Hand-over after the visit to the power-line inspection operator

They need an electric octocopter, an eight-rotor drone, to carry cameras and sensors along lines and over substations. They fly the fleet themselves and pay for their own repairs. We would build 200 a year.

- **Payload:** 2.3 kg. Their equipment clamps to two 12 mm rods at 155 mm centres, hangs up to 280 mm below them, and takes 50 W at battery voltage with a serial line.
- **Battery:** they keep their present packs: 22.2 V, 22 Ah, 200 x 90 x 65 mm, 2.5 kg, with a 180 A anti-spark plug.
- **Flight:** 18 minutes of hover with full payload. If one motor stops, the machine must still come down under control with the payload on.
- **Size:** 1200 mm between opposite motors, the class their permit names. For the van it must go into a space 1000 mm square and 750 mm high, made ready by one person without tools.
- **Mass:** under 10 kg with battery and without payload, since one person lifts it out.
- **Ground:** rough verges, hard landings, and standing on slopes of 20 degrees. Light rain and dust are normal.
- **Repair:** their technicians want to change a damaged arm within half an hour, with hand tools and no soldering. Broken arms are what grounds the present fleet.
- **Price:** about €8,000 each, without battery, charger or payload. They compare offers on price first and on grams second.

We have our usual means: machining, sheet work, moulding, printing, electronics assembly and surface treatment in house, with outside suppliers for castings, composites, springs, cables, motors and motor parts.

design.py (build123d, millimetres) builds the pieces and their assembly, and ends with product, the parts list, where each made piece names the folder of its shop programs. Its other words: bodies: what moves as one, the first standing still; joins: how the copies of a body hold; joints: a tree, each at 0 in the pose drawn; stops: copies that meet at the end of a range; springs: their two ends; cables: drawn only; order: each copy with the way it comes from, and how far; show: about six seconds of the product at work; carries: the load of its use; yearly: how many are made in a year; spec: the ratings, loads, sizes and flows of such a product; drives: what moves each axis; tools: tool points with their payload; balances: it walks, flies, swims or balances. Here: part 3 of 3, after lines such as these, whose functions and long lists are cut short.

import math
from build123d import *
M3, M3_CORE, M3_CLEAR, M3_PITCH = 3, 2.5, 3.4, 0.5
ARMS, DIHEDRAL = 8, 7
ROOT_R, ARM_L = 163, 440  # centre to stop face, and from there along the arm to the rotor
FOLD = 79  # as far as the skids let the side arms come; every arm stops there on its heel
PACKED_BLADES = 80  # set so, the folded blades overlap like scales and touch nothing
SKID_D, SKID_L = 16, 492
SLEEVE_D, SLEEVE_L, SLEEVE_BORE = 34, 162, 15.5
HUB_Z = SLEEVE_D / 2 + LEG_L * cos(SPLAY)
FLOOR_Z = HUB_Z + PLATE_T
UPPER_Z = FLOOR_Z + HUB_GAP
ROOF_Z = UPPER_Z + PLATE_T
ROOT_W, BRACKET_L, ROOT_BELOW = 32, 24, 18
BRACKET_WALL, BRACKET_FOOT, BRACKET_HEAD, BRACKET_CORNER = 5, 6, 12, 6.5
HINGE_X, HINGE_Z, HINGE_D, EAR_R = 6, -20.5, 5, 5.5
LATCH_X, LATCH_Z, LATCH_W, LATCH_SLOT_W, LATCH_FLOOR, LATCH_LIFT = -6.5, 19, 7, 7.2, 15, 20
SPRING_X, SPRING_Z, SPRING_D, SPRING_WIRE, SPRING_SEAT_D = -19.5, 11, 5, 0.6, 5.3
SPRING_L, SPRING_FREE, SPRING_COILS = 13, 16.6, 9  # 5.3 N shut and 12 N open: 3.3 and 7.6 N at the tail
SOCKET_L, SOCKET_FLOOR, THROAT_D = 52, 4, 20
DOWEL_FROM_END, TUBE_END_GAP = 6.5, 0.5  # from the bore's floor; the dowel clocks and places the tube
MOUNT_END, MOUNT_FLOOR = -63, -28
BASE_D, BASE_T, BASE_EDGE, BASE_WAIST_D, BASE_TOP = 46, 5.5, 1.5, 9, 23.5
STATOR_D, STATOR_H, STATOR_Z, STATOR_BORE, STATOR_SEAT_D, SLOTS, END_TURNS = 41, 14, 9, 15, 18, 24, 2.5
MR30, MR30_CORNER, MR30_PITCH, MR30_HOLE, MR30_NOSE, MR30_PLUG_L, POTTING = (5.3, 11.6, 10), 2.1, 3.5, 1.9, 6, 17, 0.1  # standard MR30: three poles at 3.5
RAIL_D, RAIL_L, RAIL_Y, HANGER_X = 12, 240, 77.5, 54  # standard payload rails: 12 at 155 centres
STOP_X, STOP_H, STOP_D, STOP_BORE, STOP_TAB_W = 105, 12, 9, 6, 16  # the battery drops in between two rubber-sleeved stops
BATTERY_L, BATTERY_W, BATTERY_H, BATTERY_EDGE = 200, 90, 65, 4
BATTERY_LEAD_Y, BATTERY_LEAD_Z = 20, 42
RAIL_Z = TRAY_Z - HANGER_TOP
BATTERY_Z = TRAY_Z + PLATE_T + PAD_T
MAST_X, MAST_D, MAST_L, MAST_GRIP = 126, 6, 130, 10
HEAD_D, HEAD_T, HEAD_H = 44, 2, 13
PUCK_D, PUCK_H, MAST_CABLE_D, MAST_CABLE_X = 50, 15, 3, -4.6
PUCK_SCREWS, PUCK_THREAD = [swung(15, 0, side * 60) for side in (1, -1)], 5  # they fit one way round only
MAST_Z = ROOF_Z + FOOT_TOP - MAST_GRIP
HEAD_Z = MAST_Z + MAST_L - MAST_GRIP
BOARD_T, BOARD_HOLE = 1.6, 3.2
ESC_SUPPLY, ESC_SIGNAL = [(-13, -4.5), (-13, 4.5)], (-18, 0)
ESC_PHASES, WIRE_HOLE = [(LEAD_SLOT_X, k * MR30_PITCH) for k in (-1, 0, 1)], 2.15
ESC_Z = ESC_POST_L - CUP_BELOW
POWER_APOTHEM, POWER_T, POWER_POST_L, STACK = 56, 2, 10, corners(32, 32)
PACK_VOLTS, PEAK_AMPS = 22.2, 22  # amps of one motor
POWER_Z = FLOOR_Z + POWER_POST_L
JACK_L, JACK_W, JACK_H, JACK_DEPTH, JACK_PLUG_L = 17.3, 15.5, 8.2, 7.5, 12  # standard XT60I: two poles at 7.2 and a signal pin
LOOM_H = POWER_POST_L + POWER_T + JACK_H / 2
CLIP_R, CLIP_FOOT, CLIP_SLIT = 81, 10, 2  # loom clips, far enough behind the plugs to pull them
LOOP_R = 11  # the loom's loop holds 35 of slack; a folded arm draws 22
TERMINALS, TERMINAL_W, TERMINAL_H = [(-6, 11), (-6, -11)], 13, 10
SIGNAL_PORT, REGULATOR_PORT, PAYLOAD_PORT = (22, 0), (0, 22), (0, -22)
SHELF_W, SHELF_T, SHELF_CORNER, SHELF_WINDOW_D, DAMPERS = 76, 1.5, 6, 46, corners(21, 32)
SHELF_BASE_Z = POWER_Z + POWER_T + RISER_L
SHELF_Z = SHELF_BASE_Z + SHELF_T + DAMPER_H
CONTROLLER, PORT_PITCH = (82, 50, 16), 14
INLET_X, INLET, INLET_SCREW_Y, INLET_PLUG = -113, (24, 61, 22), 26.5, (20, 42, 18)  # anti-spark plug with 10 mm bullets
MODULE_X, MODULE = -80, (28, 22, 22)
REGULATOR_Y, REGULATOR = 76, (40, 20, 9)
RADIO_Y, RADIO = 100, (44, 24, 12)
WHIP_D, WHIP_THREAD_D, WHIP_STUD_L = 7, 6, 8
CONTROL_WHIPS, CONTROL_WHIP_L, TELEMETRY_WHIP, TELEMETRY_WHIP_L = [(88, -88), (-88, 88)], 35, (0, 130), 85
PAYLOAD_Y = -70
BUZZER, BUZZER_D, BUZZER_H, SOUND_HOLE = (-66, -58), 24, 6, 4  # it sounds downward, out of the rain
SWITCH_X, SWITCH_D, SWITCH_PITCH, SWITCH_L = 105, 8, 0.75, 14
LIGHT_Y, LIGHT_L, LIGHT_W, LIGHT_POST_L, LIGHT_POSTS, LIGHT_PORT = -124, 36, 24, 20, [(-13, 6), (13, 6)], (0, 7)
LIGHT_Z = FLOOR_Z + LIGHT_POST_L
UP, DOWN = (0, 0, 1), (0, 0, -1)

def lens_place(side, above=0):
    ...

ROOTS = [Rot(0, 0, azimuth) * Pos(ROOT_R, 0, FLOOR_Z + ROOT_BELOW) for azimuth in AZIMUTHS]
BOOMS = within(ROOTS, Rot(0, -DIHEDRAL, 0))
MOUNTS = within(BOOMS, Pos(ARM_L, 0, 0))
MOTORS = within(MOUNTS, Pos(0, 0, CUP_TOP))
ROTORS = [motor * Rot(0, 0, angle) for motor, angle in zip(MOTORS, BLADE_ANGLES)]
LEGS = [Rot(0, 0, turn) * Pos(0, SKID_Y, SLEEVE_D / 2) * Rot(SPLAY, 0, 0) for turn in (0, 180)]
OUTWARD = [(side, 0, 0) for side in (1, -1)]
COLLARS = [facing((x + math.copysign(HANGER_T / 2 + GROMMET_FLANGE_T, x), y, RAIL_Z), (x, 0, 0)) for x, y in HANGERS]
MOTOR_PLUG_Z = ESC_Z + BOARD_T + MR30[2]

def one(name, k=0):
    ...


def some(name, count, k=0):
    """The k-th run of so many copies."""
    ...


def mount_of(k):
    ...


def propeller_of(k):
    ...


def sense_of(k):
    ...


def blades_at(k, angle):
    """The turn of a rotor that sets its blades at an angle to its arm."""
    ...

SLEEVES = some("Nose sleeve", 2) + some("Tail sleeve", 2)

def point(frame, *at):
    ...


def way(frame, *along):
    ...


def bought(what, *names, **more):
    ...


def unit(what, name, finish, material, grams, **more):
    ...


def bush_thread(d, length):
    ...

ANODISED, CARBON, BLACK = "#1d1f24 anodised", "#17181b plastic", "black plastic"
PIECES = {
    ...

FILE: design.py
    **unit("GPS antenna with compass, 5 V 0.3 W", "GPS antenna", "#e4e7e4 plastic", "ASA", 33,
           threads=[{"male": False, "d": M3, "pitch": M3_PITCH, "from": [x, y, 0], "to": [x, y, PUCK_THREAD]} for x, y in PUCK_SCREWS]),
    **unit("piezo buzzer 5 V", "Buzzer", BLACK, "ABS", 4),
    **unit("arming push button, 5 V, for an 8 mm hole", "Arming switch", BLACK, "ABS", 3, threads=bush_thread(SWITCH_D, SWITCH_L)),
    **bought("ISO4035 M8x0.75", "Switch nut", "Payload nut"),
    **unit("rubber cable grommet, split bush 18 x 20 x 5", "Loom grommet", "black rubber", "rubber EPDM", 0.5),
    **unit("nylon stand-off cable clip, adhesive foot 10 x 10", "Loom cable clip", BLACK, "PA6", 0.5),
    **unit("LED 5 mm green, 20 mA, leads bent", "Status LED", "#3dff7a plastic", "PC", 0.3),
    **unit("LED lens cap, green, for a 6 mm hole", "Lamp lens", "#3dff7a plastic", "PC", 0.2),
}

BODIES, JOINS, JOINTS, STOPS, SPRINGS, DRIVES = {"frame": ["Lower plate-1"]}, [], [], [], [], []
for k in range(ARMS):
    n, root, motor = k + 1, ROOTS[k], MOTORS[k]
    socket, arm_tube, base, bracket, latch = (one(name, k) for name in ("Arm socket", "Arm tube", "Motor base", "Root bracket", "Latch"))
    BODIES[f"arm {n}"] = [
        socket, arm_tube, mount_of(k), base, *(one(name, k) for name in ("Socket dowel", "Mount dowel", "Mount cover", "Speed controller", "Stator")),
        *(one(name, k) for name in ("Friction washer", "Thermal pad", "Phase socket", "Phase plug")),
        *(copy for name in ("Socket screw", "Mount screw", "Board standoff", "Board screw", "Bearing outer ring") for copy in some(name, 2, k)),
        *some("Mount cover screw", 4, k), *some("Motor screw", 4, k)]
    BODIES[f"rotor {n}"] = [
        *(one(name, k) for name in ("Motor bell", "Motor shaft", "Shaft shim", "Wave washer", "Shaft clip", "Bell grub screw", "Flux ring", "Magnet ring", "Propeller cap")),
        propeller_of(k), *some("Bearing inner ring", 2, k), *some("Propeller screw", 2, k)]
    BODIES[f"latch {n}"] = [latch]
    JOINS += [
        [socket, arm_tube, "clamp"], [mount_of(k), arm_tube, "clamp"], [one("Socket dowel", k), socket, "press"], [one("Mount dowel", k), mount_of(k), "press"],
        [one("Latch pin", k), bracket, "press"], [one("Loom grommet", k), bracket, "press"], [one("Loom cable clip", k), "Lower plate-1", "glue"],
        [one("Stator", k), base, "glue"], [one("Phase plug", k), base, "glue"], [one("Friction washer", k), socket, "glue"],
        [one("Phase socket", k), one("Speed controller", k), "solder"], [one("Phase plug", k), one("Phase socket", k), "press"],
        [one("Motor shaft", k), one("Motor bell", k), "press"],
        [one("Flux ring", k), one("Motor bell", k), "glue"], [one("Magnet ring", k), one("Flux ring", k), "glue"],
        [one("Loom socket", k), "Power board-1", "solder"], [one("Loom plug", k), one("Loom socket", k), "press"],
        *([copy, one("Speed controller", k), "press"] for copy in some("Board standoff", 2, k)),
        *([copy, base, "press"] for copy in some("Bearing outer ring", 2, k)),
        [one("Thermal pad", k), one("Speed controller", k), "glue"]]  # the pad is self-adhesive
    JOINTS += [
        {"name": f"fold {n}", "type": "hinge", "on": "frame", "moves": f"arm {n}", "at": point(root, HINGE_X, 0, HINGE_Z), "axis": way(root, 0, 1, 0),
         "range": [0, FOLD], "holds_by": [one("Friction washer", k), bracket], "after": {f"latch {n}": LATCH_LIFT, f"rotor {n}": blades_at(k, PACKED_BLADES)}},
        {"name": f"rotor {n}", "type": "hinge", "on": f"arm {n}", "moves": f"rotor {n}", "at": point(motor, 0, 0, 0), "axis": way(motor, 0, 0, sense_of(k))},
        {"name": f"latch {n}", "type": "hinge", "on": "frame", "moves": f"latch {n}", "at": point(root, LATCH_X, 0, LATCH_Z), "axis": way(root, 0, -1, 0),
         "range": [0, LATCH_LIFT]}]
    STOPS += [
        *({"joint": f"fold {n}", "at": angle, "between": [socket, bracket]} for angle in (0, FOLD)),
        *({"joint": f"latch {n}", "at": angle, "between": [latch, bracket]} for angle in (0, LATCH_LIFT))]
    SPRINGS.append({"copy": one("Latch spring", k), "from": ["frame", point(root, SPRING_X, 0, SPRING_Z)], "to": [f"latch {n}", point(root, SPRING_X, 0, SPRING_Z + SPRING_L)]})
    # Direct drive, 0.028 N m/A: 18 A at full thrust and 6400 rpm, 22 A at the peak.
    DRIVES.append({"joint": f"rotor {n}", "by": [one("Stator", k), one("Magnet ring", k)], "rated": 0.5, "peak": 0.62, "speed": 6400 * 6, "brake": False})

JOINS += [
    *([copy, "Upper plate-1", "glue"] for copy in some("Cover nut", 4)),
    *([copy, one("Skid", k % 2), "press"] for copies_ in (SLEEVES, some("Skid plug", 4)) for k, copy in enumerate(copies_)),
    *([one("Rail grommet", k), one("Rail", k // 2), "press"] for k in range(4)),
    *([one("Rail grommet", k), one("Rail hanger", k), "snap"] for k in range(4)),
    *([strap, held, "tie"] for strap in some("Battery strap", 2) for held in ("Battery-1", "Battery tray-1")),  # hook and loop
    *([one("Rail collar", k), one("Rail", k // 2), "clamp"] for k in range(4)),
    *([one("Stop sleeve", k), one("Pack stop", k), "press"] for k in range(2)),
    *([copy, tray, "snap"] for copy in some("Damper", 4) for tray in some("Controller tray", 2)),
    *([copy, "Power board-1", "press"] for copy in some("Board terminal", 2)),
    *([copy, "Light board-1", "solder"] for copy in some("Status LED", 2)),
    *([copy, "Hub cover-1", "glue"] for copy in some("Lamp lens", 2)),
    ["Mast cable tie-1", "Mast-1", "tie"],
    ["Battery plug-1", "Battery socket-1", "press"],  # like the loom plugs it is held by its sprung contacts, and pulls out by hand
    # These, like the loom clips, are stuck on with adhesive foam tape
    ["Battery pad-1", "Battery tray-1", "glue"], ["Flight controller-1", "Controller tray-1", "glue"],
    *([copy, "Lower plate-1", "glue"] for copy in ("Power module-1", "Regulator-1", "Receiver-1", "Telemetry radio-1", "Slit baffle-1", "Buzzer-1")),
    ["Hatch lip-1", "Upper plate-1", "glue"]]

FORE, AFT, LEFT, RIGHT = (1, 0, 0), (-1, 0, 0), (0, 1, 0), (0, -1, 0)
RED_WIRE, BLACK_WIRE, WHITE_WIRE = "#7a1620 rubber", "black rubber", "white rubber"
MAIN_D, LOOM_D, PHASE_D, SIGNAL_D, DATA_D, COAX_D = 6, 3, 3, 1.6, 2.4, 1.4
BOARD_TOP, CONTROLLER_TOP = POWER_Z + POWER_T, SHELF_Z + SHELF_T + CONTROLLER[2]


def on(body, frame, at, along):
    return [body, point(frame, *at), way(frame, *along)]


def hub_cable(d, finish, *points):
    return {"d": d, "finish": finish, "through": [["frame", list(at), list(Vector(along).normalized())] for at, along in points]}


LOOP_START = CLIP_R + 2
LOOP = [(POWER_APOTHEM + JACK_PLUG_L, LOOM_H, FORE), (LOOP_START, LOOM_H, FORE), (LOOP_START + LOOP_R, LOOM_H + LOOP_R, UP),
        (LOOP_START + 2 * LOOP_R, LOOM_H + 2 * LOOP_R, FORE), (LOOP_START + 3 * LOOP_R, LOOM_H + LOOP_R, DOWN), (LOOP_START + 3 * LOOP_R, LOOM_H, DOWN),
        (LOOP_START + 4 * LOOP_R, LOOM_H - LOOP_R, FORE)]  # radius, height over the lower plate, way


def arm_cables(k):
    """The loom from the power board, by a slack loop and the tube, to the speed controller; and the phase leads from the motor's plug to its winding."""
    arm, pad_z, dip, cables = f"arm {k + 1}", ESC_Z + BOARD_T, 5.5, []
    for d, finish, y, pad in ((LOOM_D, RED_WIRE, -3, ESC_SUPPLY[0]), (LOOM_D, BLACK_WIRE, 3, ESC_SUPPLY[1]), (SIGNAL_D, WHITE_WIRE, 0, ESC_SIGNAL)):
        cables.append({"d": d, "finish": finish, "through": [
            *(on("frame", ROOTS[k], (r - ROOT_R, y, height - ROOT_BELOW), along) for r, height, along in LOOP),
            on("frame", ROOTS[k], (-BRACKET_WALL - BRACKET_CORNER, y, 1 - dip), FORE), on(arm, BOOMS[k], (SOCKET_FLOOR + DOWEL_FROM_END, y, -dip), FORE),
            on(arm, BOOMS[k], (SOCKET_L, y, -dip), FORE), on(arm, MOUNTS[k], (MOUNT_END, y, dip), FORE),
            on(arm, MOUNTS[k], (MOUNT_FLOOR, y, dip), FORE), on(arm, MOUNTS[k], (*pad, pad_z), DOWN)]})
    for x, y in ESC_PHASES:
        cables.append({"d": PHASE_D, "finish": BLACK_WIRE, "through": [
            on(arm, MOUNTS[k], (x, y, MOTOR_PLUG_Z + MR30_PLUG_L), UP), on(arm, MOTORS[k], (x, y, STATOR_Z - END_TURNS), UP)]})
    return cables


def main_leads(side, finish, loop):
    """One pole from the battery, round its loop to the plug, and on through the power module to the board."""
    y, z, plug_z = side * 3.5, BOARD_TOP + TERMINAL_H / 2, FLOOR_Z - INLET_PLUG[2]
    start = (-BATTERY_L / 2 - 3, side * BATTERY_LEAD_Y, BATTERY_Z + BATTERY_LEAD_Z)
    return [hub_cable(MAIN_D, finish, (start, AFT), *loop, ((INLET_X, side * INLET_PLUG[1] / 4, plug_z - 40), UP), ((INLET_X, side * INLET_PLUG[1] / 4, plug_z), UP)),
            hub_cable(MAIN_D, finish, ((INLET_X + INLET[0] / 2, y, z), FORE), ((MODULE_X - MODULE[0] / 2, y, z), FORE)),
            hub_cable(MAIN_D, finish, ((MODULE_X + MODULE[0] / 2, y, z), FORE), ((-36, y, z), FORE),
                      ((TERMINALS[0][0] - TERMINAL_W / 2, side * TERMINALS[0][1], z), FORE))]


def to_controller(column, side, *points, d=DATA_D):
    """A lead that ends, over an arch, in one of the flight controller's ports."""
    x, y = column * PORT_PITCH, side * CONTROLLER[1] / 4
    come = Vector(x - points[-1][0][0], y - points[-1][0][1], 0).normalized()
    return hub_cable(d, BLACK_WIRE, *points, ((x - 11 * come.X, y - 11 * come.Y, CONTROLLER_TOP + 9), tuple(come)), ((x, y, CONTROLLER_TOP - 2), DOWN))


# Rails and what they feed
# 22.2 V, battery, 66 A in hover with the payload, 144 A at full thrust and 176 A at the peak: the pack's protection, 8 AWG leads,
#   180 A anti-spark plug (the hard disconnect), power module, 180 A terminals of the power board.
# 22.2 V, power board, 18 A at full thrust and 22 A at the peak for each arm: 25 A fuse, keyed 30 A plug, two 16 AWG leads, 40 A speed controller,
#   keyed motor plug (14.7 A rms a phase, 18 at the peak), three 16 AWG phase leads, stator.
#   The signal pin of the same plug brings the flight controller's pulses and returns the motor's speed; the rotor's angle is read from back EMF.
# 22.2 V, power board behind a 3 A fuse, 50 W: the payload's socket, whose other two poles are a serial line of the flight controller.
# 5.3 V, power module, 3 A: flight controller, with the battery's voltage and current in the same lead.
# 5 V, regulator behind a 3 A fuse, 5 A: the flight controller's backup input and its output rail, which feeds the receiver.
# 5 V, flight controller's ports, 0.5 A: GPS and compass, telemetry radio, buzzer, light board, arming switch.
# Coax leads run from the receiver and the telemetry radio to their aerials.
# The arming switch and the radio's motor cut end the pulses, and the speed controllers then stop.
UNDER_ROOF, IN_HATCH, UNDER_SHELF, UNDER_BOARD = UPPER_Z - 6, ROOF_Z + 4, SHELF_BASE_Z - 3, FLOOR_Z + 5
RADIO_TOP, WHIP_TOP, PAYLOAD_TOP = FLOOR_Z + RADIO[2], HUB_Z + WHIP_STUD_L, HUB_Z + SWITCH_L
CABLES = [
    *(cable for k in range(ARMS) for cable in arm_cables(k)),
    *main_leads(-1, "#2a1620 rubber", [((-150, -20, BATTERY_Z + 26), (-4, 0, -3)), ((-172, -8, BATTERY_Z - 4), (0, 3, -2)), ((-150, 8, BATTERY_Z - 2), (3, 0, 1))]),
    *main_leads(1, BLACK_WIRE, [((-138, 30, BATTERY_Z + 32), (-3, 2, -2)), ((-136, 52, BATTERY_Z + 8), (3, 0, -1)), ((-116, 24, BATTERY_Z + 16), (0.5, -2, 2))]),
    *(hub_cable(2, finish, ((x, side * REGULATOR_PORT[1], BOARD_TOP), UP), ((x, side * 32, UNDER_SHELF), (0, side, 0)), ((x, side * 58, UNDER_SHELF), (0, side, 0)),
                ((x, y, z), DOWN))
      for side, y, z in ((1, REGULATOR_Y - 6, FLOOR_Z + REGULATOR[2]), (-1, PAYLOAD_Y + 1, PAYLOAD_TOP)) for x, finish in ((-1.25, RED_WIRE), (1.25, BLACK_WIRE))),
    to_controller(-2, 1, ((MODULE_X, 0, FLOOR_Z + MODULE[2]), UP), ((MODULE_X + 14, 4, UNDER_ROOF), FORE), ((-51, 10, IN_HATCH), UP)),
    to_controller(-1, 1, ((-14, REGULATOR_Y, FLOOR_Z + REGULATOR[2]), UP), ((-14, 58, UNDER_ROOF - 4), RIGHT), ((-14, 43, IN_HATCH), UP)),
    to_controller(-1, -1, ((0, LIGHT_Y + LIGHT_PORT[1], LIGHT_Z + BOARD_T), UP), ((-2, LIGHT_Y + 20, UNDER_ROOF + 2), LEFT), ((-12, -58, UNDER_ROOF), LEFT), ((-14, -43, IN_HATCH), UP)),
    *(to_controller(0, side, ((4, side * (RADIO_Y - 6), RADIO_TOP), UP), ((4, side * 78, UNDER_ROOF - 4), (0, -side, 0)), ((0, side * 46, IN_HATCH), UP)) for side in (1, -1)),
    to_controller(1, -1, ((0, PAYLOAD_Y - 2, PAYLOAD_TOP), UP), ((8, -60, UNDER_ROOF - 8), (1, 2, 1)), ((14, -46, IN_HATCH), UP), d=SIGNAL_D),
    to_controller(2, -1, ((*SIGNAL_PORT, BOARD_TOP), UP), ((32, 0, UNDER_SHELF), FORE), ((42, 0, UNDER_SHELF), FORE), ((53, -8, IN_HATCH - 2), UP)),
    to_controller(2, 1, ((SWITCH_X, 0, HUB_Z + SWITCH_L), UP), ((70, 4, UNDER_ROOF), AFT), ((54, 10, IN_HATCH), UP)),
    to_controller(-2, -1, ((*BUZZER, FLOOR_Z + BUZZER_H), UP), ((-56, -44, UNDER_ROOF - 8), (1, 1, 2)), ((-47, -32, IN_HATCH), UP), d=SIGNAL_D),
    hub_cable(COAX_D, BLACK_WIRE, ((16, 8 - RADIO_Y, RADIO_TOP), UP), ((26, -88, RADIO_TOP + 6), FORE), ((76, -88, RADIO_TOP + 6), FORE), ((*CONTROL_WHIPS[0], WHIP_TOP), DOWN)),
    hub_cable(COAX_D, BLACK_WIRE, ((-14, RADIO[1] / 2 - RADIO_Y, UNDER_BOARD), LEFT), ((-22, -8, UNDER_BOARD), (-1, 2, 0)), ((-46, 26, UNDER_BOARD), (-1, 1, 0)),
              ((-64, 58, UNDER_BOARD), (-1, 2, 0)), ((-80, 80, RADIO_TOP + 4), (-1, 1, 0)), ((*CONTROL_WHIPS[1], WHIP_TOP), DOWN)),
    hub_cable(COAX_D, BLACK_WIRE, ((0, RADIO_Y + 8, RADIO_TOP), UP), ((0, 119, RADIO_TOP + 8), LEFT), ((*TELEMETRY_WHIP, WHIP_TOP), DOWN)),
    to_controller(1, 1, ((MAST_X - PUCK_D / 2 - 0.5, 0, HEAD_Z + HEAD_H - 6), DOWN), ((MAST_X + MAST_CABLE_X, 0, HEAD_Z - 40), DOWN),
                  ((MAST_X + MAST_CABLE_X, 0, MAST_Z + 50), DOWN), ((MAST_X - 12, 0, ROOF_Z + 21), DOWN), ((MAST_X - 26, 0, ROOF_Z + 9), AFT), ((60, 0, CONTROLLER_TOP + 3), AFT),
                  d=MAST_CABLE_D)]


def put(copies_, along=None, travel=30):
    names = [copies_] if isinstance(copies_, str) else list(copies_)
    return {"put": names, "from": list(along), "travel": travel} if along else {"put": names}


def group(name, *steps):
    return {"group": name, "steps": list(steps)}


def arm_steps(k):
    """Bell, motor, speed controller and arm, each built aside. The rotor is balanced to G2.5 with putty under its bell before it goes in.
    Once both dowels are driven, the loom's bare ends are fed through from the socket, soldered to the board outside the cup, and drawn back.
    Cover and board then go on as one, and plug into the motor."""
    n, out, left, up = k + 1, *(way(MOUNTS[k], *along) for along in (FORE, LEFT, UP))
    inward, right, down = ([-v for v in along] for along in (out, left, up))
    pairs = [[one(name, 2 * k + i) for name in ("Bearing outer ring", "Bearing inner ring")] for i in range(2)]
    return [
        group(f"bell {n}", put(one("Flux ring", k)), put(one("Magnet ring", k), up), put(one("Motor bell", k), up), put(one("Motor shaft", k), down, 40),
              put(one("Bell grub screw", k), way(ROTORS[k], *LEFT)), put(one("Wave washer", k), down, 30)),
        group(f"motor {n}", put(one("Motor base", k)), put(pairs[0], down, 10), put(pairs[1], up, 10), put(one("Phase plug", k), down, 10), put(one("Stator", k), up),
              put(f"@bell {n}", up, 40), put(one("Shaft shim", k), down, 10), put(one("Shaft clip", k), way(ROTORS[k], *AFT))),
        group(f"controller {n}", put(one("Speed controller", k)), put(some("Board standoff", 2, k), down, 10), put(one("Phase socket", k), up, 10),
              put(one("Thermal pad", k), down, 10), put(one("Mount cover", k), down, 10), put(some("Board screw", 2, k), down, 15)),
        group(f"boom {n}", put(mount_of(k)), put(one("Arm tube", k), inward, 45), put(one("Mount dowel", k), left, 35), put(some("Mount screw", 2, k), left, 25),
              put(one("Arm socket", k), inward, 60), put(one("Socket dowel", k), left, 40), put(some("Socket screw", 2, k), left, 25),
              put(one("Friction washer", k), right, 10), put(f"@motor {n}", up, 30), put(some("Motor screw", 4, k), down, 40),
              put(f"@controller {n}", down, 30), put(some("Mount cover screw", 4, k), down, 15))]


def hinge_steps(k):
    """The loom's plug goes ahead of the arm through the bush, and is plugged in through the hatch."""
    out, left, right = (way(ROOTS[k], *along) for along in (FORE, LEFT, RIGHT))
    return [put(one("Loom grommet", k), out, 15), put(f"@boom {k + 1}", out, 30),
            group(f"pin {k + 1}", put(one("Hinge pin", k)), put(one("Land washer", k), right, 40)), put(f"@pin {k + 1}", left, 45),
            put(one("Disc spring pair", k), right, 10), put(one("Hinge nut", k), right, 10),
            put(one("Latch spring", k), UP, 20), put(one("Latch", k), UP, 20), put(one("Latch pin", k), left, 40), put(one("Loom plug", k), out, JACK_DEPTH + 1)]

def leg_steps(k):
    out, up = way(LEGS[k], *LEFT), way(LEGS[k], *UP)
    ends = [way(LEGS[k], *along) for along in OUTWARD]
    inward, down = [-v for v in out], [-v for v in up]
    return [
        group(f"leg {k + 1}", put(one("Skid", k)), *(put(one("Skid tee", 2 * k + i), ends[i], SKID_L / 2) for i in range(2)), put(some("Strut", 2, k), up, 40),
              put(some("Tee bolt", 4, k), out, 40), put(some("Tee nut", 4, k), inward, 10),
              *(put(SLEEVES[k + 2 * i], along, SLEEVE_L + 10) for i, along in enumerate(OUTWARD)),
              *(put(one("Skid plug", k + 2 * i), along, 20) for i, along in enumerate(OUTWARD))),
        put(f"@leg {k + 1}", down, 50),
        *(step for i in range(2) for step in (put(one("Leg bolt", 2 * k + i), ends[i], 40), put(one("Leg nut", 2 * k + i), ends[1 - i], 10)))]


ORDER = [
    put("Lower plate-1"), put(some("Leg socket", 4), DOWN), put(some("Leg screw", 4), UP), put(some("Standoff", 4), UP),
    put(some("Leg rib", 4), UP), put(some("Rib foot screw", 8), UP, 55),
    put(some("Root bracket", ARMS), UP), put(some("Lower screw", 4 * ARMS), DOWN, 15),
    put("Battery socket-1", UP), put(some("Inlet screw", 2), DOWN, 15),
    put(["Arming switch-1", "Payload socket-1", "Telemetry aerial-1", *some("Control aerial", 2)], DOWN), put(["Switch nut-1", "Payload nut-1", *some("Aerial nut", 3)], UP),
    put(["Power module-1", "Regulator-1", "Receiver-1", "Telemetry radio-1", "Slit baffle-1", "Buzzer-1"], UP), put(some("Loom cable clip", ARMS), UP),
    put(some("Stack post", 4), UP), put(some("Stack screw", 4), DOWN, 15),
    *(group(f"hanger {k + 1}", put(one("Rail hanger", k)), put(one("Rail grommet", k), FORE, 15)) for k in range(4)),
    group("carrier", put("Battery tray-1"), put(some("Post brace", 4), UP), put(some("Hanger post", 4), UP), *(put(f"@hanger {k + 1}", DOWN, 15) for k in range(4)),
          put(some("Rail", 2), FORE, RAIL_L), *(put(one("Rail collar", k), way(COLLARS[k], *UP), RAIL_L / 2) for k in range(4)),
          put("Battery pad-1", UP, 10), put(some("Pack stop", 2), UP), put(some("Stop screw", 2), DOWN, 15), put(some("Stop sleeve", 2), UP, 15)),
    put("@carrier", DOWN), put(some("Standoff", 4, 1), UP), put(some("Brace screw", 4), DOWN, 15), put(some("Brace nut", 4), UP, 15),
    group("power", put("Power board-1"), put(some("Board terminal", 2), UP), put(some("Loom socket", ARMS), UP)),
    put("@power", UP), put(some("Riser", 4), UP),
    put("Controller tray-2", UP), put(some("Tray screw", 4), UP),
    group("shelf", put("Controller tray-1"), put(some("Damper", 4), DOWN, 10)), put("@shelf", UP), put("Flight controller-1", UP),
    group("lights", put("Light board-1"), put(some("Status LED", 2), UP, 10)),
    put(some("Light post", 2), UP), put(some("Light screw", 2), DOWN, 15), put("@lights", UP), put(some("Light screw", 2, 1), UP),
    group("roof", put("Upper plate-1"), put(some("Cover nut", 4), DOWN, 10), put("Mast foot-1", UP), put(some("Mast screw", 2), DOWN, 15),
          put("Hatch lip-1", UP)),
    put("@roof", UP), put(some("Upper screw", 4 * ARMS) + some("Standoff screw", 8) + some("Rib top screw", 8), UP, 15),
    *(step for k in range(2) for step in leg_steps(k)),
    *(step for k in range(ARMS) for step in arm_steps(k) + hinge_steps(k)),
    group("compass", put("Mast head-1"), put("GPS antenna-1", UP), put(some("Puck screw", 2), DOWN, 15)),
    put("Mast-1", UP), put("@compass", UP), put(some("Mast grub screw", 2), FORE, 10), {"put": ["Mast cable tie-1"], "in_place": "tied"},
    group("canopy", put("Hub cover-1"), put(some("Lamp lens", 2), way(lens_place(1), *UP), 10)),
    {"put": ["@canopy"], "path": [[0, 0, 70], [-70, 0, 0], [0, 0, 100]]}, put(some("Cover screw", 4), UP, 15),
    {"put": ["Battery-1"], "path": [[0, 0, STOP_H], [BATTERY_L + 20, 0, 0]]}, {"put": some("Battery strap", 2), "in_place": "tied"},
    *(step for k in range(ARMS) for up in [way(ROTORS[k], *UP)]
      for step in (put(propeller_of(k), up, 15), put(one("Propeller cap", k), up, 15), put(some("Propeller screw", 2, k), up, 20))),
    put("Battery plug-1", DOWN, 15)]


def rotors(turns, packed=False):
    """All rotors after so many turns; packed: with their blades set for folding."""
    return {f"rotor {k + 1}": 360 * turns + packed * blades_at(k, PACKED_BLADES) for k in range(ARMS)}


product = {
    "name": "Folding-arm industrial octocopter, 1200 mm",
    "yearly": 200,
    "pieces": PIECES,
    "bodies": BODIES,
    "joins": JOINS,
    "joints": JOINTS,
    "stops": STOPS,
    "springs": SPRINGS,
    "drives": DRIVES,
    "cables": CABLES,
    "order": ORDER,
    "balances": True,
    "tools": [{"on": "Rail-1", "at": [0, 0, RAIL_Z], "payload_kg": 2.3}],
    "carries": [{"on": some("Rail", 2), "newtons": 23}],
    "show": [
        {"light": True, "seconds": 0.4},
        {"move": rotors(1), "seconds": 0.8},
        {"move": rotors(9), "seconds": 3, "steady": True},
        {"move": rotors(10, packed=True), "seconds": 0.8},
        {"move": {f"latch {k + 1}": LATCH_LIFT for k in range(ARMS)}, "seconds": 0.3},
        {"move": {f"fold {k + 1}": FOLD for k in range(ARMS)}, "seconds": 1.4}],
    "spec": {
        "grams": 8300,  # an estimate: 5.8 kg empty, with 0.2 kg of wire, and a 2.5 kg battery
        "volts": PACK_VOLTS, "watts": 1470, "run_hours": 0.3,  # in hover with the payload
        "loads": [{"on": one("Motor base", k), "newtons": 25, "way": way(MOTORS[k], *UP), "at": point(MOTORS[k], 0, 0, BASE_TOP)} for k in (0, 1)]},
}
